**Background**

A builder of water-treatment and process skids needs a DN50 shut-off valve that a control system can open and shut. The product is an air-operated wafer butterfly valve for water, mineral oil and air. It is clamped between two pipe flanges in rows of closely spaced lines.

**Goals**

- Quarter turn, with gross turning torque at 6 bar air at least 1.4 times what the valve needs with a dry seat.
- Full stroke within 2 seconds.
- Each end of travel adjustable by at least 4 degrees.
- Position readable from above and from the side.
- 300,000 cycles between seal changes; seals and seat replaceable.
- Staying put when air fails is acceptable; no return is required.
- Factory cost at most 70 euros, at 3,000 a year.

**Constraints**

- Line pressure 10 bar, shell test 15 bar. Control air 6 to 10 bar. Surroundings and fluid -20 to 80 °C.
- Face to face 43 mm (EN 558 series 20), pipe bore about 53 mm.
- Fits both EN 1092 PN16 and class 150 flanges: four M16 bolts, 45 degrees off the stem, on circles of 125 and 120.7 mm. Flanges measure up to 165 mm across. No loose gaskets.
- The actuator must be exchangeable at an ISO 5211 F05 joint: four M6 on 50 mm, 35 mm spigot, 11 mm square.
- Takes a NAMUR solenoid valve on its side: G1/8 ports 24 mm apart, two M5 screws on one diagonal of 24 x 32 mm, coding holes between them.
- Takes a VDI/VDE 3845 switch box on top: M5 on 80 x 30 mm, shaft 20 mm high with a 4 mm slot and M6 thread.
- At most 190 mm along the pipe, 140 mm across it and 330 mm high overall.
- At most 4.5 kg.

## Design

**What the brief loads**

Ten bar on a shut disc of 54 mm pushes with 1.0 MPa x π x 54² ÷ 4 = 2,290 N. I estimate the dry seat's breakaway torque at 11 Nm: 5.2 at the rim, 4 at the hub ends and 1.7 at the stem. I design for 12 Nm, so 1.4 times that asks for 17 Nm at 6 bar. Air may also reach 10 bar with the disc jammed or a stop met, and that case sizes the drive.

**Keeping water off the iron**

1. **A replaceable rubber liner seals disc, stem and flanges.** A liner bonded to the body would scrap the body with the seat. This one hooks into a recess in each face. It is 45.5 mm wide in a 43 mm body, so the flanges squeeze 1.25 mm a side and need no gasket. NBR suits the three fluids and the temperatures.

2. **The body is coated ductile iron, sand cast.** The liner keeps fluid off it, so the cost aim rules out a stainless body. Its thinnest wall, 2.9 mm round the liner's recess, sees 1.5 x 42 ÷ 2.9 = 22 MPa at shell test. Slots 19.5 mm wide and 24.5 mm long pass M16 bolts on either circle.

3. **The disc is cast 316, ground to a 54 mm sphere.** In a 53 mm seat it squeezes the rubber 0.5 mm a side. The blade is 5.2 mm thick so that it fills in a sand mould; at the hub it bends at only about 28 MPa.

4. **One stem runs through the disc and drives it by a 10 mm square.** Two stub shafts with cross pins would put drilled holes in the flow. The stem is tempered 420 stainless, 14 mm thick with a 10 mm pivot. The foot bush carries about 1,200 N, 18 mm from the pivot's root: 220 MPa. If the disc jams, the lower square is sheared at 31,800 ÷ (0.208 x 9.94³) = 156 MPa. A clip under a washer and circlip holds the stem against the 154 N that line pressure could put on it.

**Turning torque in a narrow row of pipes**

5. **Two opposed pistons turn a pinion.** With a 45 mm bore each pushes 0.6 x 1,590 mm² = 954 N. At a 10 mm pitch radius that gives 19.1 Nm, the same over the whole turn. A 40 mm bore gives 15.1 Nm, too little. One piston would need a 64 mm bore and load the pinion's bearings with its whole thrust; two racks cancel.

6. **There are no springs.** A return is not asked for, and springs sharing the thrust equally would leave about 9.5 Nm each way, below 12.

7. **The cylinder lies along the pipe.** It is 168 mm long over its caps and would break the 140 mm limit if turned across. The actuator's base is 136.5 mm above the pipe axis, 54 mm clear of the largest flange.

8. **The housing is extruded aluminium 6063-T6.** In iron it would add about 1.3 kg and bring the valve to 5.0 kg. At 3,000 a year an extrusion die is a smaller outlay than a casting die, and the section brings the bore and an air passage with it. Port A feeds the space between the pistons and opens the valve. Port B feeds both outer chambers through the 3.5 mm passage and shuts it.

**Teeth, stops and sliding faces at 10 bar**

9. **Module 1.25, 16 teeth.** The tips measure 24 mm, so the pinion enters through its own 25 mm lower bore. Each rack takes 1,590 N. On one tooth's tip that is 1,590 x 2.6 ÷ (22 x 3.04² ÷ 6) = about 120 MPa, against a yield of about 160 MPa for die-cast A380. The pinion is nickel-plated C45.

10. **A cam on the pinion meets two M6 stop screws in the back wall.** Screws in the caps would put piston thrust on the caps' middles. At 12 mm from the axis the stalled torque of 31.8 Nm makes 2,650 N. The upper bush takes 2,080 N of it over 14 x 5 mm, or 30 MPa, so it is metal-backed. A screw turned in by 5 degrees touches the cam nearer the axis, at a lever of 9.1 mm: about 3,500 N, and 39 MPa on the bush. The cam is hardened C45.

11. **Acetal carries the sliding.** A split band round each head and a pad behind each rack keep aluminium off aluminium. All of them come out with the pistons.

12. **The end caps are moulded PBT-GF30.** They need no machining or paint, which serves the cost aim. Air pushes each off with 1,900 N, or 475 N a screw. Eight ribs carry the crown, and brass sleeves take the screws' preload so that the plastic cannot creep under it.

13. **A drum with four flags shows the position.** Yellow flags lie parallel to the disc, black ones across it. They wrap over the drum's edge, so they show from above and from the side. One flag shape is moulded in two colours.

**How the pieces are made**

- Body: sand cast, parted through the lugs, which asks for draft and stock on machined faces; stem bores drilled in line.
- Seat: compression moulded, with slides for its channel and stem holes.
- Disc: sand cast, bored, broached, ground and polished at the rim.
- Stem: turned from tempered bar, squares milled, journals ground.
- Housing: sawn from the extrusion, milled, honed, hard anodised.
- Pistons: die cast, with grooves and teeth cut.
- Pinion: turned, teeth cut, socket broached, plated. Cam: milled and hardened.
- Caps, bands, lower bearing, pads, drum and flags: injection moulded.
- Bought: bushes, O-rings, plugs, screws, nuts, washers, clips and sleeves, mostly in standard sizes.

**Order of assembly**

1. Press the three body bushes in from above, lowest first. Fold in the seat, grease it and push in the disc.
2. Lower the stem with its O-rings and clip through the disc; add washer and circlip.
3. Press the upper bush into the housing. Bring the inner washer and cam through the cylinder into their pocket.
4. Fit the greased pistons and set them to their shut depth with a gauge. Push the pinion, with its O-rings and lower bearing on it, up through racks and cam; add washers and circlip.
5. Set the brass sleeves into the caps. Fit passage plugs, O-rings, caps and screws, then stop screws, seals, washers and nuts.
6. Bolt the actuator to the valve, both shut. Fit flags and drum, then trim the stops.

**Check against the brief**

- Torque: met by calculation, 19.1 ÷ 12 = 1.59 gross. Friction may leave about 16 Nm net. The seat's torque is an estimate and is to be tested.
- Two-second stroke: to be tested. Port A opens 0.6 mm from the back of a rack when shut, and that gap is its narrowest place.
- End adjustment: met, 5 degrees at each end for 0.85 mm of screw.
- Position shown from above and the side: met.
- 300,000 cycles: to be tested. At 10 bar the rack teeth take their 120 MPa at every stop and the stem's pivot its 220 MPa at every shutting, both before any notch effect. Fatigue at these roots is to be worked out first, and the teeth, drawn with sharp roots, need a radius there.
- Seals and seat replaceable: met. Piston seals come out at the ends, with the caps off and the stop screws backed out; the seat needs the actuator off and the stem drawn.
- Air failure: met with the disc shut, as seat friction holds it. Nothing locks a disc caught in mid-turn; the flow's torque on it is to be worked out against the remaining friction.
- Cost: not costed; quotes at 3,000 a year are needed before release. The iron body, extruded housing and moulded caps serve it.
- 10 bar line, 15 bar shell: stresses met by calculation against yield, 22 MPa in the iron to about 250 and 220 MPa in the stem to about 500; tightness to be tested.
- 10 bar air: met by calculation for the drive against yield only, where the rack teeth have a margin of about 1.3; the plastic caps are to be tested before release with water, not air, at 80 °C and 15 bar, 1.5 times the highest air pressure, because a bursting cap throws pieces. The pistons are left out for this test, as 15 bar would load the rack teeth to 180 MPa, past yield.
- -20 to 80 °C: materials chosen for it; sealing when cold to be tested.
- Pipe joint: met, 43 mm over the iron, both bolt circles, no gaskets.
- F05, NAMUR and switch-box faces: sizes met, with four M6 on 50 mm, 35 mm spigot and 11 mm square; G1/8 ports 24 mm apart and M5 on 24 x 32 mm; M5 on 80 x 30 mm and a 20 mm shaft with 4 mm slot and M6. Exchange at the F05 joint is met only in part: the spigot is on the valve, where ISO 5211 has a recess, so only an actuator with a recess fits. To take one with a spigot, the valve needs the recess, and its stem's washer and circlip must sit lower to clear it. The drum comes off for a switch box.
- Size: met, 168 along the pipe, 122 across, 292 high.
- Mass: met, about 3.7 kg.

One trade-off and one danger remain. Each ribbed cap holds roughly 29 cm³ of dead air, more than its piston sweeps, so shutting uses more air than the stroke alone. And the disc can cut fingers, so air is connected only once the valve is in the pipe. That rule fails when someone takes the valve out with its hose still on, so the valve's instructions must demand a lockable shut-off in the skid's air line that vents the actuator, locked off before the flange bolts are loosened. The skid's builder has to fit it and has yet to agree, and nothing on the valve itself enforces its use, so the danger stays open.

design.py (build123d, millimetres) builds the pieces and their assembly, and ends with product, the parts list, where each made piece names the folder of its shop programs. Its other words: bodies: what moves as one, the first standing still; joins: how the copies of a body hold; joints: a tree, each at 0 in the pose drawn; holds_by: the pair that keeps a setting, or hand, or load; stops: copies that meet at the end of a range; couples: gears, screws, belts and cables; order: each copy with the way it comes from, and how far; show: about six seconds of the product at work; stands: false if it is held, hung or bolted down; mounted: what a wall, door or bench holds; yearly: how many are made in a year; spec: the ratings, loads, sizes and flows of such a product; turn: leaves its place by turning; fills: oil, gas, sand, potting or vacuum in a vessel, not drawn. Part 1 of 2:

FILE: design.py
"""DN50 wafer butterfly valve with a double-acting rack-and-pinion air actuator, shut."""

from functools import cache
from math import pi, radians, tan

from build123d import *


UP = (Align.CENTER, Align.CENTER, Align.MIN)
DOWN = (Align.CENTER, Align.CENTER, Align.MAX)
DRAFT, DRILL_POINT = 1, 140
M5, M6, G18 = (5, 0.8, 4.2), (6, 1, 5), (9.73, 0.907, 8.8)  # thread, pitch, tap drill
SEAL_GROOVE, SEAL_DEPTH = 2, 1.2  # for cords of 1.5
RING_W, RING_GROOVE, RING_GAP, RING_PLAY = 3, 3.15, 1.5, 0.25  # split bearing rings; the coats leave 0.2 of play

# Valve body: pipe along Z, stem along Y
FACE_TO_FACE = 43  # EN 558 series 20, DN50
RING_D, RING_T, RIM_D = 94.5, 40, 91.5
SIDE_PAD_W, SIDE_PAD_H, SIDE_PAD_T = 95, 36, 36
LUG_CIRCLE, LUG_R, LUG_T = 125, 17, 11  # EN 1092 PN16 and class 150 bolts pass the slots
LUG_OUTER_SLOPE, LUG_INNER_SLOPE = 4, 32
SLOT_W, SLOT_L = 19.5, 24.5
NECK_W, NECK_T, PLINTH_T, PLINTH_TOP = 37.5, 29, 32, 63.5
SCALLOP_R, SCALLOP_FLOOR = 10, 97.5
BOSS_W, BOSS_T, FOOT = 28, 28, 66
FLANGE_D, FLANGE_TOP, FLANGE_EDGE = 65, 136.5, 0.8  # ISO 5211 F05
FLANGE_T = 11  # faced all round at the level of the screws' seats
F05_CIRCLE, F05_HOLE, F05_SPIGOT, F05_RECESS, SPIGOT_H = 50, 6.6, 35, 3, 2.5
SPIGOT_D, MOUNTING_SCREW_L = F05_SPIGOT - 0.1, 20
COLLAR_L, COLLAR_W, COLLAR_H = 42, 31, 2  # left by the cut under the flange
SPANNER_ROOM, SPANNER_CUT_D, SPANNER_ANGLE = 8.5, 63, 57  # the collar is cut back from each screw's axis
SPANNER_CUT = Vector(F05_CIRCLE / 2, 0).rotate(Axis.Z, 45) + Vector(SPANNER_CUT_D / 2 - SPANNER_ROOM, 0).rotate(Axis.Z, SPANNER_ANGLE)
BODY_BORE, RECESS_D, RECESS_DEPTH = 66, 84.5, 5  # under the seat
RIB_D, RIB_W = 70, 4  # keys the seat into the body
POCKET_D, POCKET_FLOOR = 28.1, 131  # stem retainer
CLIP_GROOVE_D, CLIP_GROOVE_W, CLIP_GROOVE_AT = 29.4, 1.3, 135.3  # DIN 472 for a bore of 28
BUSH_FIT, BUSH_L, FOOT_BUSH_L = 0.035, 20, 15  # in seats of H7
TOP_BUSH_D, STEM_BUSH_D, FOOT_BUSH_D = 20, 16, 12
TOP_BUSH_AT, STEM_BUSH_AT, FOOT_BUSH_AT = 110.5, 37, -52
BUSH_SEATS = [  # diameter, floor, mouth: the bore steps down, so each bush is pressed from above onto a shoulder
    (FOOT_BUSH_D, FOOT_BUSH_AT, FOOT_BUSH_AT + FOOT_BUSH_L + 1),
    (STEM_BUSH_D, STEM_BUSH_AT, STEM_BUSH_AT + BUSH_L + 1),
    (TOP_BUSH_D, TOP_BUSH_AT, POCKET_FLOOR),
]
BUSH_RELIEF = 1.5  # the bore is so much wider a side above each seat's cone

# Seat, disc and stem
SEAT_BORE, SEAT_MOUTH, SEAT_STEP, SEAT_D, SEAT_W = 53, 57, 65, 84, 45.5
SEAT_FLAT, SEAT_GRIP = 24.2, 0.6
DISC_D, HUB_D, HUB_L = 54, 22, 50
BLADE_T = 5.2  # thick enough to fill in a sand mould
EDGE_R = 2  # rounds the rim to a narrow land that wedges the rubber aside
STEM_D, PIVOT_D, STEM_PLAY = 14, 10, 0.05
DISC_SQUARE, DISC_SQUARE_R, DISC_PILOT, DISC_BORE_END, DISC_CORNERS = 10, 0.5, 10.2, -5, 13.2
SQUARE, SQUARE_L, SQUARE_PLAY, SQUARE_LEAD = 11, 15, 0.06, 1  # ISO 5211 drive
MARK_W, MARK_DEPTH = 2, 1  # EN 593: a groove in the stem's end lies parallel to the disc
STEM_END, PIVOT_TOP, STEM_SHOULDER, STEM_TOP = -50, -24.5, -3, FLANGE_TOP + 16
STEM_SEALS = (115, 123)
E_GROOVE_D, E_GROOVE_W, E_GROOVE_AT, E_CLIP_T = 12, 1.35, POCKET_FLOOR + 0.05, 1.3  # DIN 6799

# Actuator housing: cylinder along X, pinion along Z
LENGTH, SIDE, CORNER_Y, CORNER_Z, END_BREAK = 114, 65, 6.5, 8, 0.5
HALF = SIDE / 2
PAD_Y, PAD_L, PAD_H, PAD_FLANK, PAD_BEVEL = 38.5, 98, 45.5, 1, 2
BORE = 45
CAP_SEAL_D, CAP_SEAL_DEPTH, LEAD_IN = 49.2, 2.6, 0.5
MOUTH_D, MOUTH_DEPTH = 46.2, 7.5  # lets the piston's O-ring pass the air slot untouched
CAP_SCREW_PITCH = 51
PORT_X = 12  # NAMUR pad, ISO 228 G1/8
PORT_THREAD, PORT_A_DEPTH, PORT_B_DEPTH = 8.6, 10, 13
NAMUR_HOLES = [(-PORT_X, 16), (0, 16), (0, -16), (PORT_X, -16)]
TOP_HOLES, M5_THREAD = (80, 30), 8  # VDI/VDE 3845
CAP_THREAD, F05_THREAD, TAP_ROOM = 11, 11, 2
AIR_D, PASSAGE = 3.5, Vector(-27, -7.8)  # from port B to both outer chambers
INLET_X = PORT_X + 2.2  # port A's way into the bore, clear of the rack's guide
AIR_SLOT_D, AIR_SLOT_W = 20, 2.5
AIR_SLOT = PASSAGE - PASSAGE.normalized() * AIR_SLOT_D / 2
UNDERCUT_D, UNDERCUT_W, UNDERCUT_DROP = 8.5, 3, 2.8  # joins port B to the passage
STOP_X, STOP_Z, STOP_TRIM = 12, 18, 0.85  # turned in so far, a screw takes 5 degrees off its end
STOP_SEAL_D, STOP_SEAL_DEPTH = 8.5, 1.2  # the washer crushes the O-ring into the screw's thread
STOP_SCREW_L, STOP_WASHER_T = 30, 1.6
PLUG_D, PLUG_L, PLUG_LEAD = 5, 3, 0.3  # shuts the passage's ends
PLUG_SEAT_D, PLUG_SEAT_DEPTH = 4.5, 3.7  # holds the squeezed plug's volume
PLUG_SEATS = [Pos(side * LENGTH / 2, PASSAGE.X, PASSAGE.Y) * Rot(Y=side * 90) for side in (1, -1)]
LOWER_BORE, UPPER_BORE, CEILING = 25, 14.3, 23
CAM_POCKET_D, CAM_POCKET_H = 37, 11
UPPER_BUSH_BORE, UPPER_BUSH_D, UPPER_BUSH_L, UPPER_BUSH_AT = 14, 16, 5, 27  # metal-backed, it takes the stop screws' thrust

# Pinion and stop cam
MODULE, TEETH, SHIFT, PRESSURE_ANGLE, BACKLASH = 1.25, 16, 0.6, 20, 0.06
PITCH_R, TOOTH_PITCH = MODULE * TEETH / 2, pi * MODULE
RACK_LINE = PITCH_R + SHIFT * MODULE
TIP_R, ROOT_R = RACK_LINE + MODULE, RACK_LINE - 1.25 * MODULE
STROKE = PITCH_R * pi / 2
LOWER_JOURNAL, UPPER_JOURNAL, BEARING_T = LOWER_BORE - 0.5, UPPER_BUSH_BORE - 0.05, 1
WAIST_D = 18.2  # a hob of 50 runs out between teeth and journal
PINION_END, JOURNAL_TOP, TEETH_FROM, TEETH_TO = F05_RECESS - HALF, -21.7, -9.5, 14
LOWER_SEAL_AT, LOWER_RING_AT, UPPER_SEAL_AT = -28.5, -25.7, 24.2
SOCKET_DEPTH, SOCKET_PILOT, SOCKET_PILOT_DEPTH, SOCKET_MOUTH = 14, 11.5, 17, 16
WASHER_BORE, WASHER_D, WASHER_T = 15, 22, 1
CIRCLIP_D, CIRCLIP_W, CIRCLIP_AT = 13.4, 1.1, HALF + 2 * WASHER_T  # DIN 471 for a shaft of 14
PINION_TOP, FLATS, FLATS_L, NAMUR_SLOT, TOP_THREAD = HALF + 20, 10, 10, 4, 16  # VDI/VDE 3845 height, slot and M6
CAM_D, CAM_T, CAM_FACE = CAM_POCKET_D - 0.6, 7.8, 10.5
STOP_PROUD = CAM_FACE + STOP_SCREW_L - HALF
CAM_SQUARE, CAM_CORNER, CAM_KEY_CORNER, CAM_PLAY = 15, 3.3, 7, 0.12  # the upper O-ring passes cam and washer untouched

# Piston: head below z = 0, rack above
HEAD_D, HEAD_T, WEB_T, HOLLOW_D = BORE - 0.5, 12, 4, 35
HEAD_AT, RACK_L, RACK_W, RACK_BACK, RACK_GAPS = 22.5, 42, 27, 22, 7
RACK_FACE = RACK_LINE - MODULE + 0.2  # clears the pinion's tips 5 degrees past shut
FIRST_GAP, RACK_HEEL = HEAD_AT - TOOTH_PITCH, 10
CHANNEL_W, CHANNEL_PITCH, CHANNEL_FLOOR = 2.5, 11, 15
PISTON_SEAL_D, PISTON_SEAL_W, PISTON_SEAL_AT = 40.8, 3.3, -5.3
BAND_T, BAND_AT = 1.5, -10.2
GUIDE_W, GUIDE_L, GUIDE_AT, GUIDE_FLOOR = 7.5, 12, 33, 20.3
GUIDE_PEG_D, GUIDE_PEG_L, GUIDE_PEG_FIT = 3, 3, 0.1

# End cap: joint face at z = 0
CAP_H, CAP_CORNER = 27, 6.8
CAP_FLANK = [(42, 4.5), (36.3, 14.3), (29.5, 25.3)]  # radius, height
DIMPLE_D, DIMPLE_DEPTH = 16, 4
CAP_SEAT, CAP_SCOOP_D = 6.5, 11
SLEEVE_BORE, SLEEVE_D, SLEEVE_FIT = 5.5, 7, 0.08  # knurled sleeves carry the screws' preload
CAP_SPIGOT_D, CAP_SPIGOT_L, CUP_BORE, CUP_D = MOUTH_D - 0.3, 3.5, 42.6, 50.4
CAP_WALL, CAP_RIB, CAP_RIBS, CAP_RIB_AT, CAP_FILLET = 3, 2, 8, 4, 1.5
CUP_DEPTH, PLUG_RIB = 23, 3

# Position indicator
DRUM_D, DRUM_H, DRUM_EDGE = 39, 20.5, 2.5
DRUM_WALL, DRUM_SOCKET, DRUM_HOLE = 1.5, 8, 6.6
FLAG_W, FLAG_T, FLAG_REACH = 8.3, 1.6, 13
YELLOW_AT, BLACK_AT = (90, 270), (0, 180)
FLAG_BACK = DRUM_D / 2 - FLAG_T
PEG_D, PEG_L, PEG_AT = 2, 1.5, 14.5
TOE_L, TOE_T, BARB, FLAG_PLAY = 3, 1.2, 0.6, 0.2  # the toe passes under the drum's wall and snaps up behind it


def slab(outline, height, taper=DRAFT, edge=0):
    """An outline raised from z = 0 with draft, its top edge rounded."""
    with BuildPart() as part:
        extrude(outline, amount=height, dir=(0, 0, 1))
        draft(faces().filter_by(Plane.XY, reverse=True), Plane.XY, taper)
        if edge:
            fillet(edges().group_by(Axis.Z)[-1], edge)
    return part.part


def circle(d):
    return Face(Wire.make_circle(d / 2))


def turned(*points):
    """A profile of (radius, z) revolved about Z."""
    with BuildPart() as part:
        with BuildSketch(Plane.XZ):
            Polygon(*points, align=None)
        revolve(axis=Axis.Z)
    return part.part


def tube(bore, outside, length, at=0):
    return turned((bore / 2, at), (outside / 2, at), (outside / 2, at + length), (bore / 2, at + length))


def point_length(d):
    return d / 2 / tan(radians(DRILL_POINT / 2))


def drilled(d, depth):
    return turned((0, 0), (0, -depth - point_length(d)), (d / 2, -depth), (d / 2, 0))


def tapped(thread, length, depth=None):
    """A countersunk tapped hole below z = 0."""
    d, _, drill = thread
    mouth = turned((0, 0), (0, -length), (d / 2, -length), (d / 2, -0.3), (d / 2 + 0.3, 0))
    return mouth + drilled(drill, depth or length + TAP_ROOM)


def lead_in(d, depth):
    return turned((0, -depth), (d / 2 + LEAD_IN, -depth), (0, -depth - d / 2 - LEAD_IN))


def off_parting(edge):
    return edge.center().Z > 0.1


@cache
def body_casting():
    with BuildSketch() as pads:
        RectangleRounded(SIDE_PAD_W, SIDE_PAD_H, 4)
    with BuildSketch() as lugs:
        with BuildLine():
            centre = Vector(LUG_CIRCLE / 2, 0).rotate(Axis.Z, 45)
            nose = CenterArc(centre, LUG_R, LUG_INNER_SLOPE - 90, 180 - LUG_INNER_SLOPE - LUG_OUTER_SLOPE)
            outer = PolarLine(nose @ 1, (nose @ 1).X, 180 - LUG_OUTER_SLOPE, length_mode=LengthMode.HORIZONTAL)
            inner = PolarLine(nose @ 0, 2 * LUG_R, 180 + LUG_INNER_SLOPE)
            Polyline(outer @ 1, (0, 0), ((inner @ 1).X, 0), inner @ 1)
        make_face()
        mirror(about=Plane.YZ)
        mirror(about=Plane.XZ)
    with BuildSketch() as slot:
        with Locations(((LUG_CIRCLE + SLOT_W - SLOT_L) / 2, 0)):
            SlotOverall(SLOT_L, SLOT_W)
    with BuildPart() as scallops:
        with Locations(Plane.XZ.offset(-FLANGE_TOP)), PolarLocations(F05_CIRCLE / 2, 2, 45, 180):
            Cylinder(SCALLOP_R, FLANGE_TOP / 2, align=UP)
        split(bisect_by=Plane.ZX.offset(SCALLOP_FLOOR).rotated((2, 0, 0)))
        fillet(faces().filter_by(GeomType.PLANE).sort_by(Axis.Y)[:2].edges(), 3)
    with BuildPart() as boss:
        with BuildSketch(Plane.XZ):
            Trapezoid(BOSS_W, BOSS_T / 2, 72, align=(Align.CENTER, Align.MIN))
        extrude(amount=FOOT)
        draft(faces().sort_by(Axis.Y)[0], Plane.XY, 3)
        fillet(edges().filter_by(off_parting), 3)
    with BuildPart() as body:
        with BuildSketch(Plane.YZ):  # neck on its plinth
            Polygon((0, 0), (POCKET_FLOOR, 0), (POCKET_FLOOR, NECK_T / 2), (PLINTH_TOP + 1.5, NECK_T / 2),
                    (PLINTH_TOP, PLINTH_T / 2), (0, PLINTH_T / 2), align=None)
            fillet(vertices().filter_by_position(Axis.X, PLINTH_TOP - 1, PLINTH_TOP + 2), 1.5)
        extrude(amount=NECK_W / 2, both=True)
        draft(faces().filter_by(Axis.X), Plane.XY, 1.5)
        fillet(edges().filter_by(lambda e: e.center().Z > NECK_T / 2 - 1 and abs(e.center().X) > 1), 1.2)
        add(scallops, mode=Mode.SUBTRACT)
        fillet(edges(Select.NEW).filter_by(lambda e: e.center().Y < POCKET_FLOOR - 1), 0.8)
        add(boss)
        add(slab(circle(RING_D), RING_T / 2, 2, edge=1.5))
        fillet(edges(Select.NEW).filter_by(off_parting), 1.8)
        add(slab(lugs.sketch, LUG_T / 2, 3, edge=1.5))
        fillet(edges(Select.NEW).filter_by(off_parting), 2)
        with PolarLocations(0, 4, 45):
            add(slab(slot.sketch, LUG_T, -3), mode=Mode.SUBTRACT)
        fillet(edges(Select.NEW).filter_by(off_parting), 1.2)
        add(slab(pads.sketch, SIDE_PAD_T / 2, 2, edge=3))
        fillet(edges(Select.NEW).filter_by(off_parting), 2)
        add(slab(circle(RIM_D), FACE_TO_FACE / 2, 1.5))
        mirror(about=Plane.XY)
        with BuildSketch(Plane.XZ.offset(-FLANGE_TOP)):
            SlotOverall(COLLAR_L, COLLAR_W)
        extrude(amount=FLANGE_T + COLLAR_H)
        with Locations(Plane.ZX.offset(FLANGE_TOP)):
            Cylinder(FLANGE_D / 2, FLANGE_T, align=DOWN)
    return body.part


def make_body():
    with BuildPart() as body:
        add(body_casting())
        Cylinder(BODY_BORE / 2, FACE_TO_FACE, mode=Mode.SUBTRACT)
        Cylinder(RIB_D / 2, RIB_W, mode=Mode.SUBTRACT)
        with Locations(Plane.XY, Plane.YX), Locations((0, 0, FACE_TO_FACE / 2)):
            Cylinder(RECESS_D / 2, RECESS_DEPTH, align=DOWN, mode=Mode.SUBTRACT)
        with Locations(Plane.ZX.offset(FLANGE_TOP)):
            Cylinder(SPIGOT_D / 2, SPIGOT_H, align=UP)
            with PolarLocations(F05_CIRCLE / 2, 4, 45):
                Hole(F05_HOLE / 2, FLANGE_T)
        with Locations(Plane.ZX.offset(POCKET_FLOOR)):
            Cylinder(POCKET_D / 2, FLANGE_T, align=UP, mode=Mode.SUBTRACT)
        with Locations(Plane.ZX):
            for d, floor, mouth in BUSH_SEATS:
                r, cone = d / 2, mouth - LEAD_IN
                add(turned((0, floor), (r, floor), (r, cone), (r + BUSH_RELIEF, cone + BUSH_RELIEF),
                           (r + BUSH_RELIEF, FLANGE_TOP), (0, FLANGE_TOP)), mode=Mode.SUBTRACT)
        with Locations(Plane.XZ.offset(FLANGE_T - FLANGE_TOP)), GridLocations(2 * SPANNER_CUT.X, 2 * SPANNER_CUT.Y, 2, 2):
            Cylinder(SPANNER_CUT_D / 2, COLLAR_H, align=UP, mode=Mode.SUBTRACT)
        with Locations(Plane.ZX.offset(CLIP_GROOVE_AT)):
            Cylinder(CLIP_GROOVE_D / 2, CLIP_GROOVE_W, align=UP, mode=Mode.SUBTRACT)
        chamfer(edges().group_by(Axis.Y)[-1], LEAD_IN)
        underside = faces().filter_by(Axis.Y).sort_by_distance((0, FLANGE_TOP - FLANGE_T, FLANGE_D / 2))[0]
        chamfer(underside.outer_wire().edges(), FLANGE_EDGE)
    return body.part


def make_seat():
    face, lip = SEAT_W / 2, FACE_TO_FACE / 2 - RECESS_DEPTH
    with BuildPart() as seat:
        with BuildSketch(Plane.XZ):
            Polygon((SEAT_BORE / 2, 0), (RIB_D / 2, 0), (RIB_D / 2, RIB_W / 2), (BODY_BORE / 2, RIB_W / 2),
                    (BODY_BORE / 2, lip), (SEAT_D / 2, lip), (SEAT_D / 2, face), (SEAT_STEP / 2, face),
                    (SEAT_STEP / 2 - 0.2, face - 1.8), (SEAT_MOUTH / 2, face - 2.3), (SEAT_BORE / 2, 4), align=None)
            fillet(vertices().filter_by_position(Axis.Y, lip + 1, face), 0.8)
            mirror(about=Plane.XZ)
        revolve(axis=Axis.Z)
        for side, d in ((Plane.ZX, STEM_D), (Plane.XZ, PIVOT_D)):  # flats that seal on the disc's hub
            with Locations(side.offset(SEAT_FLAT)):
                Cone(HUB_D / 2 + 1, HUB_D / 2 + 4, 5, align=UP)
                Cylinder((d - SEAT_GRIP) / 2, RIB_D / 2, align=UP, mode=Mode.SUBTRACT)
    return seat.part


def disc_section():
    with BuildSketch() as section:
        Rectangle(BLADE_T, 2 * DISC_D)
        Circle(HUB_D / 2)
        fillet(vertices().filter_by(lambda v: 1 < abs(v.Y) < HUB_D), 4)
    return section.sketch


def disc_blank(d, length):
    """Blade and hub, trimmed to a sphere."""
    with BuildPart() as disc:
        extrude(disc_section(), amount=length / 2, both=True)
        Sphere(d / 2, mode=Mode.INTERSECT)
    return disc.part


def make_disc():
    with BuildPart() as disc:
        add(disc_blank(DISC_D, HUB_L + 2))
        fillet(faces().filter_by(GeomType.SPHERE).edges().filter_by_position(Axis.Z, -HUB_L / 2, HUB_L / 2), EDGE_R)
        Cylinder(DISC_D, HUB_L, mode=Mode.INTERSECT)
        with Locations((0, 0, HUB_L / 2)):
            add(drilled(STEM_D, HUB_L / 2 - DISC_BORE_END), mode=Mode.SUBTRACT)
            CounterSinkHole(DISC_PILOT / 2, STEM_D / 2 + LEAD_IN, counter_sink_angle=90)
        with BuildSketch():
            RectangleRounded(DISC_SQUARE, DISC_SQUARE, DISC_SQUARE_R)
        extrude(amount=-HUB_L, mode=Mode.SUBTRACT)
    return disc.part


def make_stem():
    r, pivot, corner = (STEM_D - STEM_PLAY) / 2, (PIVOT_D - STEM_PLAY) / 2, DISC_CORNERS / 2
    with BuildPart() as stem:
        add(turned((0, STEM_END), (pivot - 0.8, STEM_END), (pivot, STEM_END + 2), (pivot, PIVOT_TOP),
                   (corner, PIVOT_TOP + 3), (corner, STEM_SHOULDER), (r, STEM_SHOULDER + 1),
                   (r, STEM_TOP - 2), (r - 0.8, STEM_TOP), (0, STEM_TOP)))
        for z in STEM_SEALS:
            add(tube(STEM_D - 2 * SEAL_DEPTH, STEM_D, SEAL_GROOVE, z), mode=Mode.SUBTRACT)
        add(tube(E_GROOVE_D, STEM_D, E_GROOVE_W, E_GROOVE_AT), mode=Mode.SUBTRACT)
        for size, start, end in ((SQUARE, STEM_TOP - SQUARE_L, STEM_TOP), (DISC_SQUARE, STEM_SHOULDER, STEM_END)):
            with BuildSketch(Plane.XY.offset(start)):
                Circle(STEM_D)
                Rectangle(size - SQUARE_PLAY, size - SQUARE_PLAY, mode=Mode.SUBTRACT)
            extrude(amount=end - start, mode=Mode.SUBTRACT)
        for side in (Plane.XZ, Plane.YZ):  # lead-in on the flats
            with BuildSketch(side), Locations((0, STEM_TOP)), GridLocations(SQUARE - SQUARE_PLAY, 0, 2, 1):
                RegularPolygon(SQUARE_LEAD, 4)
            extrude(amount=STEM_D, both=True, mode=Mode.SUBTRACT)
        with Locations((0, 0, STEM_TOP)):
            Box(MARK_W, STEM_D, MARK_DEPTH, align=DOWN, mode=Mode.SUBTRACT)
    return stem.part


def housing_outline(pad=True):
    with BuildSketch() as outline:
        Polygon((HALF, 0), (HALF, HALF - CORNER_Z), (HALF - CORNER_Y, HALF), (0, HALF), (0, 0), align=None)
        mirror(about=Plane.YZ)
        mirror(about=Plane.XZ)
        fillet(vertices(), 1.5)
        if pad:
            Polygon((-HALF, PAD_H / 2 + PAD_FLANK), (-PAD_Y, PAD_H / 2), (-PAD_Y, -PAD_H / 2),
                    (-HALF, -PAD_H / 2 - PAD_FLANK), align=None)
            fillet(vertices().group_by(Axis.X)[0], 0.5)
    return outline.sketch


def make_housing():
    cut = Mode.SUBTRACT
    with BuildPart() as housing:
        extrude(Plane.YZ * housing_outline(), amount=PAD_L / 2, both=True)
        with BuildSketch():  # the pad stops short of the caps
            with Locations((0, -PAD_Y)), GridLocations(PAD_L, 0, 2, 1):
                RegularPolygon(PAD_BEVEL, 4)
        extrude(amount=HALF, both=True, mode=cut)
        extrude(Plane.YZ * housing_outline(pad=False), amount=LENGTH / 2, both=True)
        chamfer(edges().group_by(Axis.X)[0] + edges().group_by(Axis.X)[-1], END_BREAK)
        with BuildSketch(Plane.YZ):
            Circle(BORE / 2)
            with Locations(PASSAGE):
                Circle(AIR_D / 2)
        extrude(amount=LENGTH / 2, both=True, mode=cut)
        with Locations(Plane.YZ.offset(LENGTH / 2), Plane.ZY.offset(LENGTH / 2)):  # ends
            CounterBoreHole(MOUTH_D / 2, CAP_SEAL_D / 2, CAP_SEAL_DEPTH, MOUTH_DEPTH)
            add(lead_in(BORE, MOUTH_DEPTH), mode=cut)
            with GridLocations(CAP_SCREW_PITCH, CAP_SCREW_PITCH, 2, 2):
                add(tapped(M5, CAP_THREAD), mode=cut)
        for side in (1, -1):
            with Locations(Plane.YZ.offset(side * (LENGTH / 2 - MOUTH_DEPTH + AIR_SLOT_W / 2))), Locations(AIR_SLOT):
                Cylinder(AIR_SLOT_D / 2, AIR_SLOT_W, mode=cut)
        with Locations(PLUG_SEATS):
            CounterSinkHole(PLUG_SEAT_D / 2, PLUG_SEAT_D / 2 + PLUG_LEAD, PLUG_SEAT_DEPTH, 90)
        with Locations(Plane.XZ.offset(PAD_Y)):  # front
            with Locations(*NAMUR_HOLES):
                add(tapped(M5, M5_THREAD), mode=cut)
            with Locations((PORT_X, 0)):  # port A opens the valve
                add(tapped(G18, PORT_THREAD, PORT_A_DEPTH), mode=cut)
            with Locations((INLET_X, 0)):
                Hole(AIR_D / 2, PAD_Y)
            with Locations((-PORT_X, 0)):  # port B shuts it
                add(tapped(G18, PORT_THREAD, PORT_A_DEPTH), mode=cut)
                Hole(G18[2] / 2, PORT_B_DEPTH)
            with Locations((-PORT_X, -UNDERCUT_DROP, 0.2 - PORT_B_DEPTH)):
                Cylinder(UNDERCUT_D / 2, UNDERCUT_W, align=UP, mode=cut)
        with Locations(Plane.ZX.offset(HALF)), Locations((STOP_Z, STOP_X), (STOP_Z, -STOP_X)):  # back
            CounterBoreHole(M6[0] / 2, STOP_SEAL_D / 2, STOP_SEAL_DEPTH, HALF)
        with Locations(Plane.XY.offset(HALF)):  # top
            Hole(UPPER_BORE / 2, HALF)
            CounterSinkHole(UPPER_BUSH_D / 2, UPPER_BUSH_D / 2 + LEAD_IN, HALF - UPPER_BUSH_AT, 90)
            with GridLocations(*TOP_HOLES, 2, 2):
                add(tapped(M5, M5_THREAD), mode=cut)
        with Locations(Plane.YX.offset(HALF)):  # ISO 5211 F05 base
            CounterBoreHole(LOWER_BORE / 2, F05_SPIGOT / 2, F05_RECESS, HALF + CEILING)
            add([lead_in(LOWER_BORE, F05_RECESS), lead_in(UPPER_BORE, HALF + CEILING)], mode=cut)
            with PolarLocations(F05_CIRCLE / 2, 4, 45):
                add(tapped(M6, F05_THREAD), mode=cut)
        with Locations((0, 0, CEILING)):
            Cylinder(CAM_POCKET_D / 2, CAM_POCKET_H, align=DOWN, mode=cut)
    return housing.part


def cap_dome(wall=0):
    """The cap's outer form, or the room a wall's thickness inside it."""
    with BuildSketch() as outline:
        Rectangle(SIDE - 2 * wall, SIDE - 2 * wall)
        chamfer(vertices(), CAP_CORNER)
        fillet(vertices(), 1.5)
    with BuildPart() as dome:
        with BuildSketch(Plane.XZ):
            with BuildLine():
                flank = ThreePointArc(*[(r - wall * 0.6, z - wall) for r, z in CAP_FLANK])
                crown = SagittaArc((DIMPLE_D / 2 + wall, CAP_H - wall), flank @ 1, 0.25)
                floor = CAP_H - DIMPLE_DEPTH - wall
                Polyline(crown @ 0, ((crown @ 0).X - 0.3, floor), (0, floor), (0, 0), ((flank @ 0).X, 0), flank @ 0)
            make_face()
            fillet(vertices().filter_by_position(Axis.X, 1, DIMPLE_D), 1.5)
            fillet(vertices().sort_by_distance(flank @ 1)[0], 3)
        revolve(axis=Axis.Z)
        add(slab(outline.sketch, CAP_H + 1, 0.6), mode=Mode.INTERSECT)
        fillet(edges(Select.NEW).filter_by(off_parting), 1)
    return dome.part


def make_end_cap():
    screws = GridLocations(CAP_SCREW_PITCH, CAP_SCREW_PITCH, 2, 2).locations
    lean, scoop, hole = 0.25, CAP_SCOOP_D / 2, (SLEEVE_D - SLEEVE_FIT) / 2
    with BuildPart() as room:  # cored out round the pressure cup and the bosses
        add(cap_dome(CAP_WALL))
        Cone(CUP_D / 2, CUP_D / 2 + lean, CAP_H, align=UP, mode=Mode.SUBTRACT)
        with Locations(screws):
            add(turned((0, 0), (scoop + lean, 0), (scoop + 2.5, CAP_SEAT), (scoop + 3, CAP_H), (0, CAP_H)), mode=Mode.SUBTRACT)
        with PolarLocations(-PASSAGE.X, 4), Locations((0, PASSAGE.Y), (0, -PASSAGE.Y)):  # one of these backs the plug
            add(slab(Face.make_rect(2 * PLUG_SEAT_D, PLUG_RIB), CAP_H, -0.6), mode=Mode.SUBTRACT)
    with BuildSketch() as pockets:  # deep ribs carry the crown
        Circle(CUP_BORE / 2 - lean)
        Circle(DIMPLE_D / 2 + CAP_RIB, mode=Mode.SUBTRACT)
        with PolarLocations(CUP_BORE / 2, CAP_RIBS):
            Rectangle(CUP_BORE, CAP_RIB, mode=Mode.SUBTRACT)
        fillet(vertices(), CAP_FILLET + 0.7)
    with BuildPart() as cap:
        add(cap_dome())
        add(room, mode=Mode.SUBTRACT)
        add(slab(circle(CUP_BORE), CAP_RIB_AT), mode=Mode.SUBTRACT)
        add([slab(pocket, CUP_DEPTH, 0.6, CAP_FILLET) for pocket in pockets.faces()], mode=Mode.SUBTRACT)
        add(slab(circle(DIMPLE_D), CAP_H - DIMPLE_DEPTH - CAP_WALL, 0.6, CAP_FILLET), mode=Mode.SUBTRACT)
        with Locations(screws):
            add(turned((0, 0), (hole, 0), (hole, CAP_SEAT), (scoop, CAP_SEAT), (scoop + 0.4, CAP_H), (0, CAP_H)), mode=Mode.SUBTRACT)
        add(turned((CUP_BORE / 2, 0), (CUP_BORE / 2 + 0.1, -CAP_SPIGOT_L), (CAP_SPIGOT_D / 2 - 0.4, -CAP_SPIGOT_L),
                   (CAP_SPIGOT_D / 2, 0.6 - CAP_SPIGOT_L), (CAP_SPIGOT_D / 2, 0)))
    return cap.part


def piston_casting():
    with BuildSketch() as rack:
        with Locations((0, RACK_FACE - 1.1)):  # stock and draft on the toothed face
            Rectangle(RACK_W, RACK_BACK, align=(Align.CENTER, Align.MIN))
        Circle(RACK_BACK, mode=Mode.INTERSECT)
        with Locations((0, CHANNEL_FLOOR)), GridLocations(CHANNEL_PITCH, 0, 2, 1):  # channels even out the wall
            Rectangle(CHANNEL_W, RACK_BACK, align=(Align.CENTER, Align.MIN), mode=Mode.SUBTRACT)
        fillet(vertices(), 1)
    with BuildSketch() as pockets:
        Circle(HOLLOW_D / 2)
        with PolarLocations(0, 2, 0, 180):
            Rectangle(HEAD_D, 2.5, mode=Mode.SUBTRACT)
        fillet(vertices(), 2.5)
    with BuildPart() as piston:
        with Locations((0, 0, -HEAD_T)):
            add(slab(circle(HEAD_D + 2), HEAD_T, 1.5))
        add(slab(rack.sketch, RACK_L))
        fillet(faces().filter_by(Plane.XY).sort_by(Axis.Z)[1].inner_wires().edges(), 0.8)
        with Locations((0, 0, -HEAD_T)):
            add([slab(pocket, HEAD_T - WEB_T, 3.5, edge=1.5) for pocket in pockets.faces()], mode=Mode.SUBTRACT)
    return piston.part


def make_piston():
    with BuildPart() as piston:
        add(piston_casting())
        add(tube(HEAD_D, 2 * BORE, RACK_L, -HEAD_T), mode=Mode.SUBTRACT)
        add(tube(PISTON_SEAL_D, BORE, PISTON_SEAL_W, PISTON_SEAL_AT), mode=Mode.SUBTRACT)
        add(tube(BORE - 2 * BAND_T, BORE, RING_GROOVE, BAND_AT), mode=Mode.SUBTRACT)
        with Locations((0, 0, RACK_HEEL)):
            Box(BORE, 2 * RACK_FACE, RACK_L, align=UP, mode=Mode.SUBTRACT)
        with BuildSketch(Plane.YZ):
            mouth, root = (TOOTH_PITCH / 4 + BACKLASH / 2 + h * MODULE * tan(radians(PRESSURE_ANGLE)) for h in (1, -1.25))
            with Locations([(RACK_LINE - MODULE, FIRST_GAP + i * TOOTH_PITCH) for i in range(RACK_GAPS)]):
                Polygon((0, -mouth), (2.25 * MODULE, -root), (2.25 * MODULE, root), (0, mouth), align=None)
        extrude(amount=RACK_W, both=True, mode=Mode.SUBTRACT)
        with BuildSketch(Plane.ZX.offset(GUIDE_FLOOR)), Locations((GUIDE_AT, 0)):
            Rectangle(GUIDE_L, RACK_W)
        extrude(amount=RACK_BACK, mode=Mode.SUBTRACT)
        with Locations(Plane.ZX.offset(GUIDE_FLOOR)), Locations((GUIDE_AT, 0)):
            add(drilled(GUIDE_PEG_D, GUIDE_PEG_L + LEAD_IN), mode=Mode.SUBTRACT)
    return piston.part


def make_piston_guide():
    with BuildPart() as guide:
        with BuildSketch():
            RectangleRounded(GUIDE_L - 0.4, GUIDE_W, 1)
        extrude(amount=BORE / 2 - GUIDE_FLOOR, taper=DRAFT)
        with Locations((0, 0, -GUIDE_FLOOR)):
            Cylinder((BORE - RING_PLAY) / 2, 2 * GUIDE_L, rotation=(0, 90, 0), mode=Mode.INTERSECT)
        Cylinder((GUIDE_PEG_D + GUIDE_PEG_FIT) / 2, GUIDE_PEG_L, align=DOWN)
        chamfer(edges().sort_by(Axis.Z)[0], 0.4)
    return guide.part


def split_ring(bore, wall):
    """A bearing ring that springs into its groove and runs in that bore."""
    with BuildPart() as ring:
        add(tube(bore - 2 * wall, bore - RING_PLAY, RING_W))
        Box(bore, RING_GAP, 2 * RING_W, align=(Align.MIN, Align.CENTER, Align.CENTER), mode=Mode.SUBTRACT)
    return ring.part


def make_piston_band():
    return split_ring(BORE, BAND_T)


def make_lower_bearing():
    return split_ring(LOWER_BORE, BEARING_T)


def cam_square(play=0):
    """One corner is rounder than the rest, so the cam goes on one way only."""
    with BuildSketch() as square:
        Rectangle(CAM_SQUARE - play, CAM_SQUARE - play)
        key, *others = vertices().sort_by_distance((CAM_D, CAM_D))
        fillet(others, CAM_CORNER)
        fillet(vertices().sort_by_distance(key)[0], CAM_KEY_CORNER)
    return square.sketch


def drive_star():
    with BuildSketch() as star:  # ISO 5211 double square
        for angle in (0, 45):
            Rectangle(SQUARE, SQUARE, rotation=angle)
    return star.sketch


def gear_outline():
    base = Vector(PITCH_R, 0).rotate(Axis.Z, PRESSURE_ANGLE).X
    slope = tan(radians(PRESSURE_ANGLE))
    half = (TOOTH_PITCH / 4 + SHIFT * MODULE * slope - BACKLASH / 2) / PITCH_R + slope - radians(PRESSURE_ANGLE)
    rolls = [((TIP_R / base) ** 2 - 1) ** 0.5 * (i / 6) ** 0.5 for i in range(7)]
    involute = [Vector(base, -base * t).rotate(Axis.Z, (t - half) * 180 / pi) for t in rolls]
    with BuildSketch() as tooth:
        with BuildLine():
            Line((0, 0), involute[0])
            Spline(involute)
            mirror(about=Plane.XZ)
            ThreePointArc(involute[-1], (TIP_R, 0), (involute[-1].X, -involute[-1].Y))
        make_face()
    with BuildSketch() as gear:
        Circle(ROOT_R)
        with PolarLocations(0, TEETH):
            add(tooth)
    return gear.sketch


PINION_GROOVES = [  # root diameter, width, lower wall
    (LOWER_BORE - 2 * SEAL_DEPTH, SEAL_GROOVE, LOWER_SEAL_AT),
    (LOWER_BORE - 2 * BEARING_T, RING_GROOVE, LOWER_RING_AT),
    (UPPER_BORE - 2 * SEAL_DEPTH, SEAL_GROOVE, UPPER_SEAL_AT),
    (CIRCLIP_D, CIRCLIP_W, CIRCLIP_AT),
]


def make_pinion():
    lower, upper, waist = LOWER_JOURNAL / 2, UPPER_JOURNAL / 2, WAIST_D / 2
    with BuildPart() as pinion:
        add(turned((0, PINION_END), (lower - 0.3, PINION_END), (lower, PINION_END + 0.3), (lower, JOURNAL_TOP),
                   (waist, JOURNAL_TOP), (waist, TEETH_TO), (upper, TEETH_TO), (upper, PINION_TOP - 1),
                   (upper - LEAD_IN, PINION_TOP), (0, PINION_TOP)))
        extrude(Pos(Z=TEETH_FROM) * gear_outline(), amount=TEETH_TO - TEETH_FROM, dir=(0, 0, 1))
        add(turned((TIP_R - 1, TEETH_TO), (TIP_R + 1, TEETH_TO - 2), (TIP_R + 1, TEETH_TO)), mode=Mode.SUBTRACT)  # leads into the racks
        extrude(Pos(Z=TEETH_TO) * cam_square(CAM_PLAY), amount=CAM_T, dir=(0, 0, 1))
        for root, width, z in PINION_GROOVES:
            add(tube(root, LOWER_BORE, width, z), mode=Mode.SUBTRACT)
        extrude(Pos(Z=PINION_END) * drive_star(), amount=SOCKET_DEPTH, dir=(0, 0, 1), mode=Mode.SUBTRACT)
        with Locations(Plane.YX.offset(-PINION_END)):
            add(drilled(SOCKET_PILOT, SOCKET_PILOT_DEPTH), mode=Mode.SUBTRACT)
            Cone(0, SOCKET_MOUTH / 2, SOCKET_MOUTH / 2, align=DOWN, mode=Mode.SUBTRACT)
        with Locations((0, 0, PINION_TOP)):  # flats and slot lie parallel to the disc
            with GridLocations(2 * FLATS, 0, 2, 1):
                Box(FLATS, UPPER_BORE, FLATS_L, align=DOWN, mode=Mode.SUBTRACT)
            Box(NAMUR_SLOT, UPPER_BORE, NAMUR_SLOT, align=DOWN, mode=Mode.SUBTRACT)
            add(tapped(M6, TOP_THREAD), mode=Mode.SUBTRACT)
    return pinion.part


def cam_outline():
    with BuildSketch() as outline:
        with Locations((CAM_FACE, CAM_FACE)):
            RectangleRounded(2 * CAM_D, 2 * CAM_D, CAM_FACE, align=Align.MAX)
        Circle(CAM_D / 2, mode=Mode.INTERSECT)
    return outline.sketch


def make_stop_cam():
    with BuildPart() as cam:
        with BuildSketch():
            add(cam_outline())
            add(cam_square(), mode=Mode.SUBTRACT)
        extrude(amount=CAM_T)
    return cam.part


def drum():
    return slab(circle(DRUM_D), DRUM_H, edge=DRUM_EDGE)


def flag_section(top):
    """A leg down the drum's side and a short one over its top."""
    back, under = FLAG_BACK, DRUM_H - FLAG_T
    with BuildSketch() as section:
        Polygon((back, 0), (DRUM_D, 0), (DRUM_D, top), (FLAG_REACH, top), (FLAG_REACH, under), (back - 0.4, under), align=None)
        fillet(vertices().sort_by_distance((back, under))[0], 1)
    return section.sketch


def flag_slot(width):
    with BuildPart() as slot:
        extrude(Plane.XZ * flag_section(DRUM_H + 1), amount=width / 2, both=True)
        draft(faces().filter_by(Axis.Y), Plane.XY, -0.6)
    return slot.part


def drum_room():
    with BuildPart() as room:
        add(slab(circle(DRUM_D - 2 * DRUM_WALL), DRUM_H - DRUM_WALL, edge=DRUM_EDGE - DRUM_WALL))
        with PolarLocations(0, 4), Locations((-DRUM_WALL, 0, -DRUM_WALL)):  # the wall steps in behind each flag
            add(flag_slot(FLAG_W + 2 * DRUM_WALL), mode=Mode.SUBTRACT)
        with PolarLocations(0, 2, 0, 180):  # notches for the flags' toes
            add(slab(Face.make_rect(2 * (FLAG_BACK + FLAG_PLAY), FLAG_W - 1), TOE_T + FLAG_PLAY / 2, 5))
    return room.part


def make_indicator():
    with BuildSketch() as socket:
        Circle(UPPER_BORE / 2 + 0.1)
        Rectangle(FLATS + 0.35, DRUM_D, mode=Mode.INTERSECT)
    with BuildSketch() as hub:
        offset(socket.sketch, DRUM_WALL)
    with BuildPart() as indicator:
        add(drum())
        add(drum_room(), mode=Mode.SUBTRACT)
        with Locations((0, 0, DRUM_H - DRUM_WALL - DRUM_SOCKET)):
            add(slab(hub.sketch, DRUM_SOCKET, -DRAFT))
            add(slab(socket.sketch, DRUM_SOCKET, 0.6), mode=Mode.SUBTRACT)
        Hole(DRUM_HOLE / 2)
        with PolarLocations(0, 4):
            add(flag_slot(FLAG_W + FLAG_PLAY), mode=Mode.SUBTRACT)
        with PolarLocations(PEG_AT, 4):
            Hole(PEG_D / 2)
    return indicator.part


def make_flag():
    catch = -DRUM_WALL - FLAG_PLAY
    with BuildSketch() as toe, Locations((FLAG_BACK, 0)):
        Polygon((-TOE_L, 0), (FLAG_T / 2, 0), (FLAG_T / 2, TOE_T), (catch, TOE_T), (catch, TOE_T + BARB),
                (catch - 0.2, TOE_T + BARB), (-TOE_L, TOE_T), align=None)
    with BuildPart() as flag:
        add(slab(flag_section(DRUM_H - 0.1), FLAG_W / 2))
        add(slab(toe.sketch, FLAG_W / 2 - 1))
        mirror(about=Plane.XY)
        with Locations(Plane.ZX):
            add(drum(), mode=Mode.INTERSECT)
            with Locations((0, PEG_AT, DRUM_H - FLAG_T - PEG_L)):
                Cylinder((PEG_D - FLAG_PLAY) / 2, PEG_L + FLAG_T / 2, align=UP)
        chamfer(edges(Select.LAST).sort_by(Axis.Y)[0], 0.3)
    return flag.part


# Bought parts: threads and small chamfers are left off
def make_o_ring(bore, cord):
    return Torus((bore + cord) / 2, cord / 2)


def hexagon(flats, height):
    with BuildPart() as part:
        with BuildSketch():
            RegularPolygon(flats / 2, 6, major_radius=False)
        extrude(amount=height)
    return part.part


def hexagon_head(height):
    return hexagon(10, height) & turned((0, 0), (4.9, 0), (5.9, 0.6), (5.9, height - 0.6), (4.9, height), (0, height))


def make_cap_screw():
    return turned((0, -16), (2.5, -16), (2.5, 0), (4.25, 0), (4.25, 4.5), (3.85, 5), (0, 5)) - Pos(Z=2.25) * hexagon(4, 3)


def make_mounting_screw():
    return hexagon_head(4) + Cylinder(3, MOUNTING_SCREW_L, align=DOWN)


def make_stop_screw():
    return turned((0, -STOP_SCREW_L), (2, -STOP_SCREW_L), (3, 1 - STOP_SCREW_L), (3, 0), (0, 0)) - hexagon(3, -3.5)


def make_lock_nut():
    return hexagon_head(5.2) - Cylinder(3, 5.2, align=UP)


def make_indicator_screw():
    with BuildPart() as screw:
        with BuildSketch(Plane.XZ):
            with BuildLine():
                rim = Polyline((2.6, 3.3), (0, 3.3), (0, -16), (3, -16), (3, 0), (6.8, 0), (6.8, 0.8), (5.2, 1))
                RadiusArc(rim @ 0, rim @ 1, 5.6)
            make_face()
        revolve(axis=Axis.Z)
        add(Pos(Z=1) * hexagon(4, 3), mode=Mode.SUBTRACT)
    return screw.part


def make_passage_plug():
    with BuildPart() as plug:
        Cylinder(PLUG_D / 2, PLUG_L, align=DOWN)
        chamfer(edges().filter_by(GeomType.CIRCLE), PLUG_LEAD)
    return plug.part


def make_stem_clip():
    return tube(E_GROOVE_D, 23, E_CLIP_T) - Box(20, 10.4, E_CLIP_T, align=(Align.MIN, Align.CENTER, Align.MIN))


def make_circlip(bore, outside, thickness, eye_circle):
    with BuildPart() as clip:
        with BuildSketch():
            Circle(outside / 2)
            Circle(bore / 2, mode=Mode.SUBTRACT)
            Rectangle(outside, 7, align=(Align.MIN, Align.CENTER), mode=Mode.SUBTRACT)
            with Locations((eye_circle / 2, 4), (eye_circle / 2, -4)):
                Circle(1.8)
                Circle(0.85, mode=Mode.SUBTRACT)
        extrude(amount=thickness)
    return clip.part

AXIS_Z = FOOT
CYLINDER_Z = AXIS_Z + FLANGE_TOP + HALF

if __name__ == "__main__":
    valve, actuator = Pos(Z=AXIS_Z), Pos(Z=CYLINDER_Z)
    pipe = valve * Location(Plane.YZ)
    sides = [actuator, actuator * Rot(Z=180)]
    ends = [side * Location(Plane.YZ.offset(LENGTH / 2)) for side in sides]
    heads = [side * Location(Plane((HEAD_AT, 0, 0), x_dir=(0, 0, -1), z_dir=(-1, 0, 0))) for side in sides]
    stops = [actuator * Pos(x, HALF, STOP_Z) * Rot(X=-90) for x in (-STOP_X, STOP_X)]
    corners = [end * at for end in ends for at in GridLocations(CAP_SCREW_PITCH, CAP_SCREW_PITCH, 2, 2)]
    mounts = [valve * at * Pos(Z=FLANGE_TOP - FLANGE_T) * Rot(180, 0, 30) for at in PolarLocations(F05_CIRCLE / 2, 4, 45)]
    top = actuator * Pos(Z=PINION_TOP + DRUM_WALL - DRUM_H)
    piston, band, guide, cap, flag = make_piston(), make_piston_band(), make_piston_guide(), make_end_cap(), make_flag()
    assembly = Compound(children=[
        pipe * make_body(),  # Body-1
        pipe * make_seat(),  # Seat-1
        valve * make_disc(),  # Disc-1
        valve * make_stem(),  # Stem-1
        valve * Pos(Z=FOOT_BUSH_AT) * tube(PIVOT_D, FOOT_BUSH_D + BUSH_FIT, FOOT_BUSH_L),  # Foot bush-1
        valve * Pos(Z=STEM_BUSH_AT) * tube(STEM_D, STEM_BUSH_D + BUSH_FIT, BUSH_L),  # Stem bush-1
        valve * Pos(Z=TOP_BUSH_AT) * tube(STEM_D, TOP_BUSH_D + BUSH_FIT, BUSH_L),  # Top bush-1
        *[valve * Pos(Z=z + SEAL_GROOVE / 2) * make_o_ring(11, 1.5) for z in STEM_SEALS],  # Stem O-ring
        valve * Pos(Z=E_GROOVE_AT) * make_stem_clip(),  # Stem clip-1
        valve * Pos(Z=E_GROOVE_AT + E_CLIP_T) * tube(15, 28, 2.5),  # Stem washer-1
        valve * Pos(Z=CLIP_GROOVE_AT) * make_circlip(25.2, CLIP_GROOVE_D, 1.2, 22.6),  # Bore circlip-1
        actuator * make_housing(),  # Housing-1
        *[at * make_mounting_screw() for at in mounts],  # Mounting screw
        actuator * make_pinion(),  # Pinion-1
        actuator * Pos(Z=TEETH_TO) * make_stop_cam(),  # Stop cam-1
        actuator * Pos(Z=LOWER_RING_AT) * make_lower_bearing(),  # Lower bearing-1
        actuator * Pos(Z=UPPER_BUSH_AT) * tube(UPPER_BUSH_BORE, UPPER_BUSH_D + BUSH_FIT, UPPER_BUSH_L),  # Upper bearing-1
        actuator * Pos(Z=LOWER_SEAL_AT + SEAL_GROOVE / 2) * make_o_ring(22, 1.5),  # Lower O-ring-1
        actuator * Pos(Z=UPPER_SEAL_AT + SEAL_GROOVE / 2) * make_o_ring(11.5, 1.5),  # Upper O-ring-1
        *[actuator * Pos(Z=z) * tube(WASHER_BORE, WASHER_D, WASHER_T) for z in (TEETH_TO + CAM_T, HALF)],  # Pinion washer
        actuator * Pos(Z=HALF + WASHER_T) * tube(14.1, 20, WASHER_T),  # Thrust washer-1
        actuator * Pos(Z=CIRCLIP_AT) * make_circlip(CIRCLIP_D, 17.6, 1, 15.6),  # Pinion circlip-1
        *[at * piston for at in heads],  # Piston
        *[at * Pos(Z=BAND_AT) * band for at in heads],  # Piston band
        *[at * Pos(0, GUIDE_FLOOR, GUIDE_AT) * Location(Plane.ZX) * guide for at in heads],  # Piston guide
        *[at * Pos(Z=PISTON_SEAL_AT + PISTON_SEAL_W / 2) * make_o_ring(40, 2.5) for at in heads],  # Piston O-ring
        *[actuator * at * make_passage_plug() for at in PLUG_SEATS],  # Passage plug
        *[at * cap for at in ends],  # End cap
        *[at * Pos(Z=-CAP_SEAL_DEPTH / 2) * make_o_ring(45, 2) for at in ends],  # Cap O-ring
        *[at * tube(SLEEVE_BORE, SLEEVE_D, CAP_SEAT) for at in corners],  # Cap sleeve
        *[at * Pos(Z=CAP_SEAT) * make_cap_screw() for at in corners],  # Cap screw
        *[at * Pos(Z=STOP_PROUD) * make_stop_screw() for at in stops],  # Stop screw
        *[at * Pos(Z=-STOP_SEAL_DEPTH / 2) * make_o_ring(5.5, 1.5) for at in stops],  # Stop O-ring
        *[at * tube(6.4, 12, STOP_WASHER_T) for at in stops],  # Stop washer
        *[at * Pos(Z=STOP_WASHER_T) * make_lock_nut() for at in stops],  # Lock nut
        top * make_indicator(),  # Indicator-1
        *[top * Rot(Z=angle) * Rot(X=90) * flag for angle in YELLOW_AT],  # Yellow flag
        *[top * Rot(Z=angle) * Rot(X=90) * flag for angle in BLACK_AT],  # Black flag
        top * Pos(Z=DRUM_H) * make_indicator_screw(),  # Indicator screw-1
    ])


def copies(name, count):
    return [f"{name}-{i + 1}" for i in range(count)]


def made(folder, material, finish, **more):
    return {"folder": folder, "material": material, "finish": finish, **more}


def stainless(name, **more):
    return {"bought": name, "material": "stainless steel 304", "finish": "stainless steel", **more}


def nitrile(name):
    return {"bought": name, "material": "rubber NBR", "finish": "black rubber"}


def lined_bush(size):
    return {"bought": f"ISO 3547 wrapped bronze bush {size}, PTFE-lined", "material": "phosphor bronze", "finish": "bronze"}


def put(way, travel, *names):
    return {"put": list(names), "from": way, "travel": travel}


LINE_BAR, AIR_BAR, MOST_AIR_BAR, VALVE_TORQUE = 10, 6, 10, 12  # Nm: a dry seat takes 5.2 at the rim, 4 at the hubs, 1.7 at the stem
THRUST = round(AIR_BAR * pi * BORE**2 / 40)  # newtons a piston
ABOVE, BELOW, BEHIND, RIGHT, LEFT = [0, 0, 1], [0, 0, -1], [0, 1, 0], [1, 0, 0], [-1, 0, 0]
FLAGS = copies("Yellow flag", 2) + copies("Black flag", 2)


def stop_joints(n, end, x):
    """Vent, slacken the nut, turn the screw, lock it again."""
    trim, screw_out, nut_off = (round(360 * mm / M6[1]) for mm in (STOP_TRIM, STOP_SCREW_L, STOP_PROUD))
    thread = {"type": "screw", "at": [x, HALF, CYLINDER_Z + STOP_Z], "axis": BEHIND, "pitch": M6[1], "comes_out": True}
    return [{"name": f"trim {end}", "on": "frame", "moves": f"{end} stop", **thread, "range": [-trim, screw_out],
             "after": {"turn": 45, f"unlock {end}": trim}, "holds_by": [f"Lock nut-{n}", f"Stop washer-{n}"]},
            {"name": f"unlock {end}", "on": f"{end} stop", "moves": f"{end} nut", **thread, "range": [0, nut_off]}]


def piston_steps(n, way):
    return [{"group": f"piston {n}", "steps": [
                {"put": [f"Piston-{n}"]},
                put(way, 15, f"Piston O-ring-{n}"),
                put(way, 10, f"Piston band-{n}"),
                put([0, -way[0], 0], 10, f"Piston guide-{n}")]},
            put(way, 85, f"@piston {n}")]  # greased, and set to its shut depth by a gauge


def cap_steps(n, way):
    return [{"group": f"cap {n}", "steps": [{"put": [f"End cap-{n}"]}, put(way, 30, *copies("Cap sleeve", 4 * n)[-4:])]},
            put(way, 10, f"Passage plug-{n}"),
            put(way, 10, f"Cap O-ring-{n}"),
            put(way, 15, f"@cap {n}"),
            put(way, 40, *copies("Cap screw", 4 * n)[-4:])]  # 2.5 Nm


def flag_step(flag, angle):
    """The peg goes in first, then the toe swings in under the wall."""
    out = Vector(1, 0).rotate(Axis.Z, angle)
    pivot = out * FLAG_REACH + (0, 0, CYLINDER_Z + PINION_TOP + DRUM_WALL - FLAG_T)
    return {**put(ABOVE, 25, flag), "turn": {"at": list(pivot), "axis": list(out.cross(Vector(ABOVE))), "angle": 10}}


product = {
    "name": "Pneumatic wafer butterfly valve DN50",
    "yearly": 3000,
    "pieces": {
        "Body": made("body", "ductile iron", "#0b69b7 paint"),
        "Seat": made("seat", "rubber NBR", "black rubber"),
        "Disc": made("disc", "stainless steel 316", "stainless steel"),  # CF8M
        "Stem": made("stem", "stainless steel 420", "stainless steel"),  # bar sold hardened and tempered
        "Housing": made("housing", "aluminium 6063-T6", "anodised aluminium", threads=[
            {"male": False, "d": 6, "pitch": 1, "from": [x, HALF - STOP_SEAL_DEPTH, STOP_Z], "to": [x, LOWER_BORE / 2, STOP_Z]}
            for x in (STOP_X, -STOP_X)]),
        "End cap": made("end_cap", "PBT-GF30", "#2450ae plastic"),
        "Piston": made("piston", "aluminium A380", "aluminium"),
        "Piston band": made("piston_band", "acetal (POM)", "white plastic", flexible=True),
        "Piston guide": made("piston_guide", "acetal (POM)", "white plastic"),
        "Pinion": made("pinion", "steel C45", "nickel"),
        "Stop cam": made("stop_cam", "steel C45", "blackened steel"),
        "Lower bearing": made("lower_bearing", "acetal (POM)", "white plastic", flexible=True),
        "Indicator": made("indicator", "ABS", "black plastic"),
        "Yellow flag": made("flag", "ABS", "#fbc21a plastic"),
        "Black flag": made("flag", "ABS", "black plastic"),
        "Top bush": {"bought": "ISO 4379 solid bronze bush 14 x 20 x 20", "material": "phosphor bronze", "finish": "bronze"},
        "Stem bush": lined_bush("14 x 16 x 20"),
        "Foot bush": lined_bush("10 x 12 x 15"),
        "Upper bearing": lined_bush("14 x 16 x 5"),
        "Pinion washer": {"bought": "acetal thrust washer 15 x 22 x 1", "material": "acetal (POM)", "finish": "white plastic"},
        "Cap sleeve": {"bought": "knurled heat-set compression limiter 5.5 x 7 x 6.5", "material": "brass C360", "finish": "brass"},
        "Stem clip": stainless("DIN6799 12"),
        "Stem washer": stainless("ISO7089 M14"),
        "Bore circlip": stainless("DIN 472 circlip 28 x 1.2", flexible=True),
        "Pinion circlip": stainless("DIN 471 circlip 14 x 1", flexible=True),
        "Thrust washer": stainless("DIN 988 shim ring 14 x 20 x 1"),
        "Mounting screw": stainless("ISO4017 M6x20 with thread-locking patch"),
        "Cap screw": stainless("ISO4762 M5x16 with thread-locking patch"),
        "Stop screw": {"bought": "ISO4026 M6x30 45H, zinc flake", "material": "alloy steel 42CrMo4", "finish": "zinc steel"},
        "Stop washer": stainless("ISO7089 M6"),
        "Lock nut": stainless("ISO4032 M6"),
        "Indicator screw": stainless("ISO 7380-2 flanged button screw M6 x 16",
                                     threads=[{"male": True, "d": 6, "pitch": 1, "from": [0, 0, 0], "to": [0, 0, -16]}]),
        "Stem O-ring": nitrile("ORING 11x1.5"),
        "Upper O-ring": nitrile("ORING 11.5x1.5"),
        "Lower O-ring": nitrile("ORING 22x1.5"),
        "Piston O-ring": nitrile("ORING 40x2.5"),
        "Cap O-ring": nitrile("ORING 45x2"),
        "Stop O-ring": nitrile("ORING 5.5x1.5"),
        "Passage plug": nitrile("NBR sealing plug 5 x 3"),
    },
    "bodies": {
        "frame": ["Body-1", "Housing-1"],
        "shaft": ["Pinion-1", "Stop cam-1", "Lower bearing-1", "Lower O-ring-1", "Upper O-ring-1",
                  "Pinion washer-1", "Thrust washer-1", "Pinion circlip-1", "Indicator-1", "Indicator screw-1", *FLAGS,
                  "Stem-1", "Stem clip-1", *copies("Stem O-ring", 2), "Disc-1"],
        "right piston": ["Piston-1", "Piston band-1", "Piston guide-1", "Piston O-ring-1"],
        "left piston": ["Piston-2", "Piston band-2", "Piston guide-2", "Piston O-ring-2"],
        "shut stop": ["Stop screw-1"], "shut nut": ["Lock nut-1"],
        "open stop": ["Stop screw-2"], "open nut": ["Lock nut-2"],
    },
    "joins": [*[[bush, "Body-1", "press"] for bush in ("Foot bush-1", "Stem bush-1", "Top bush-1")],
              ["Upper bearing-1", "Housing-1", "press"],
              *[[f"Piston guide-{n}", f"Piston-{n}", "press"] for n in (1, 2)],
              *[[sleeve, f"End cap-{i // 4 + 1}", "press"] for i, sleeve in enumerate(copies("Cap sleeve", 8))],
              *[[plug, "Housing-1", "press"] for plug in copies("Passage plug", 2)],
              *[[flag, "Indicator-1", "snap"] for flag in FLAGS]],
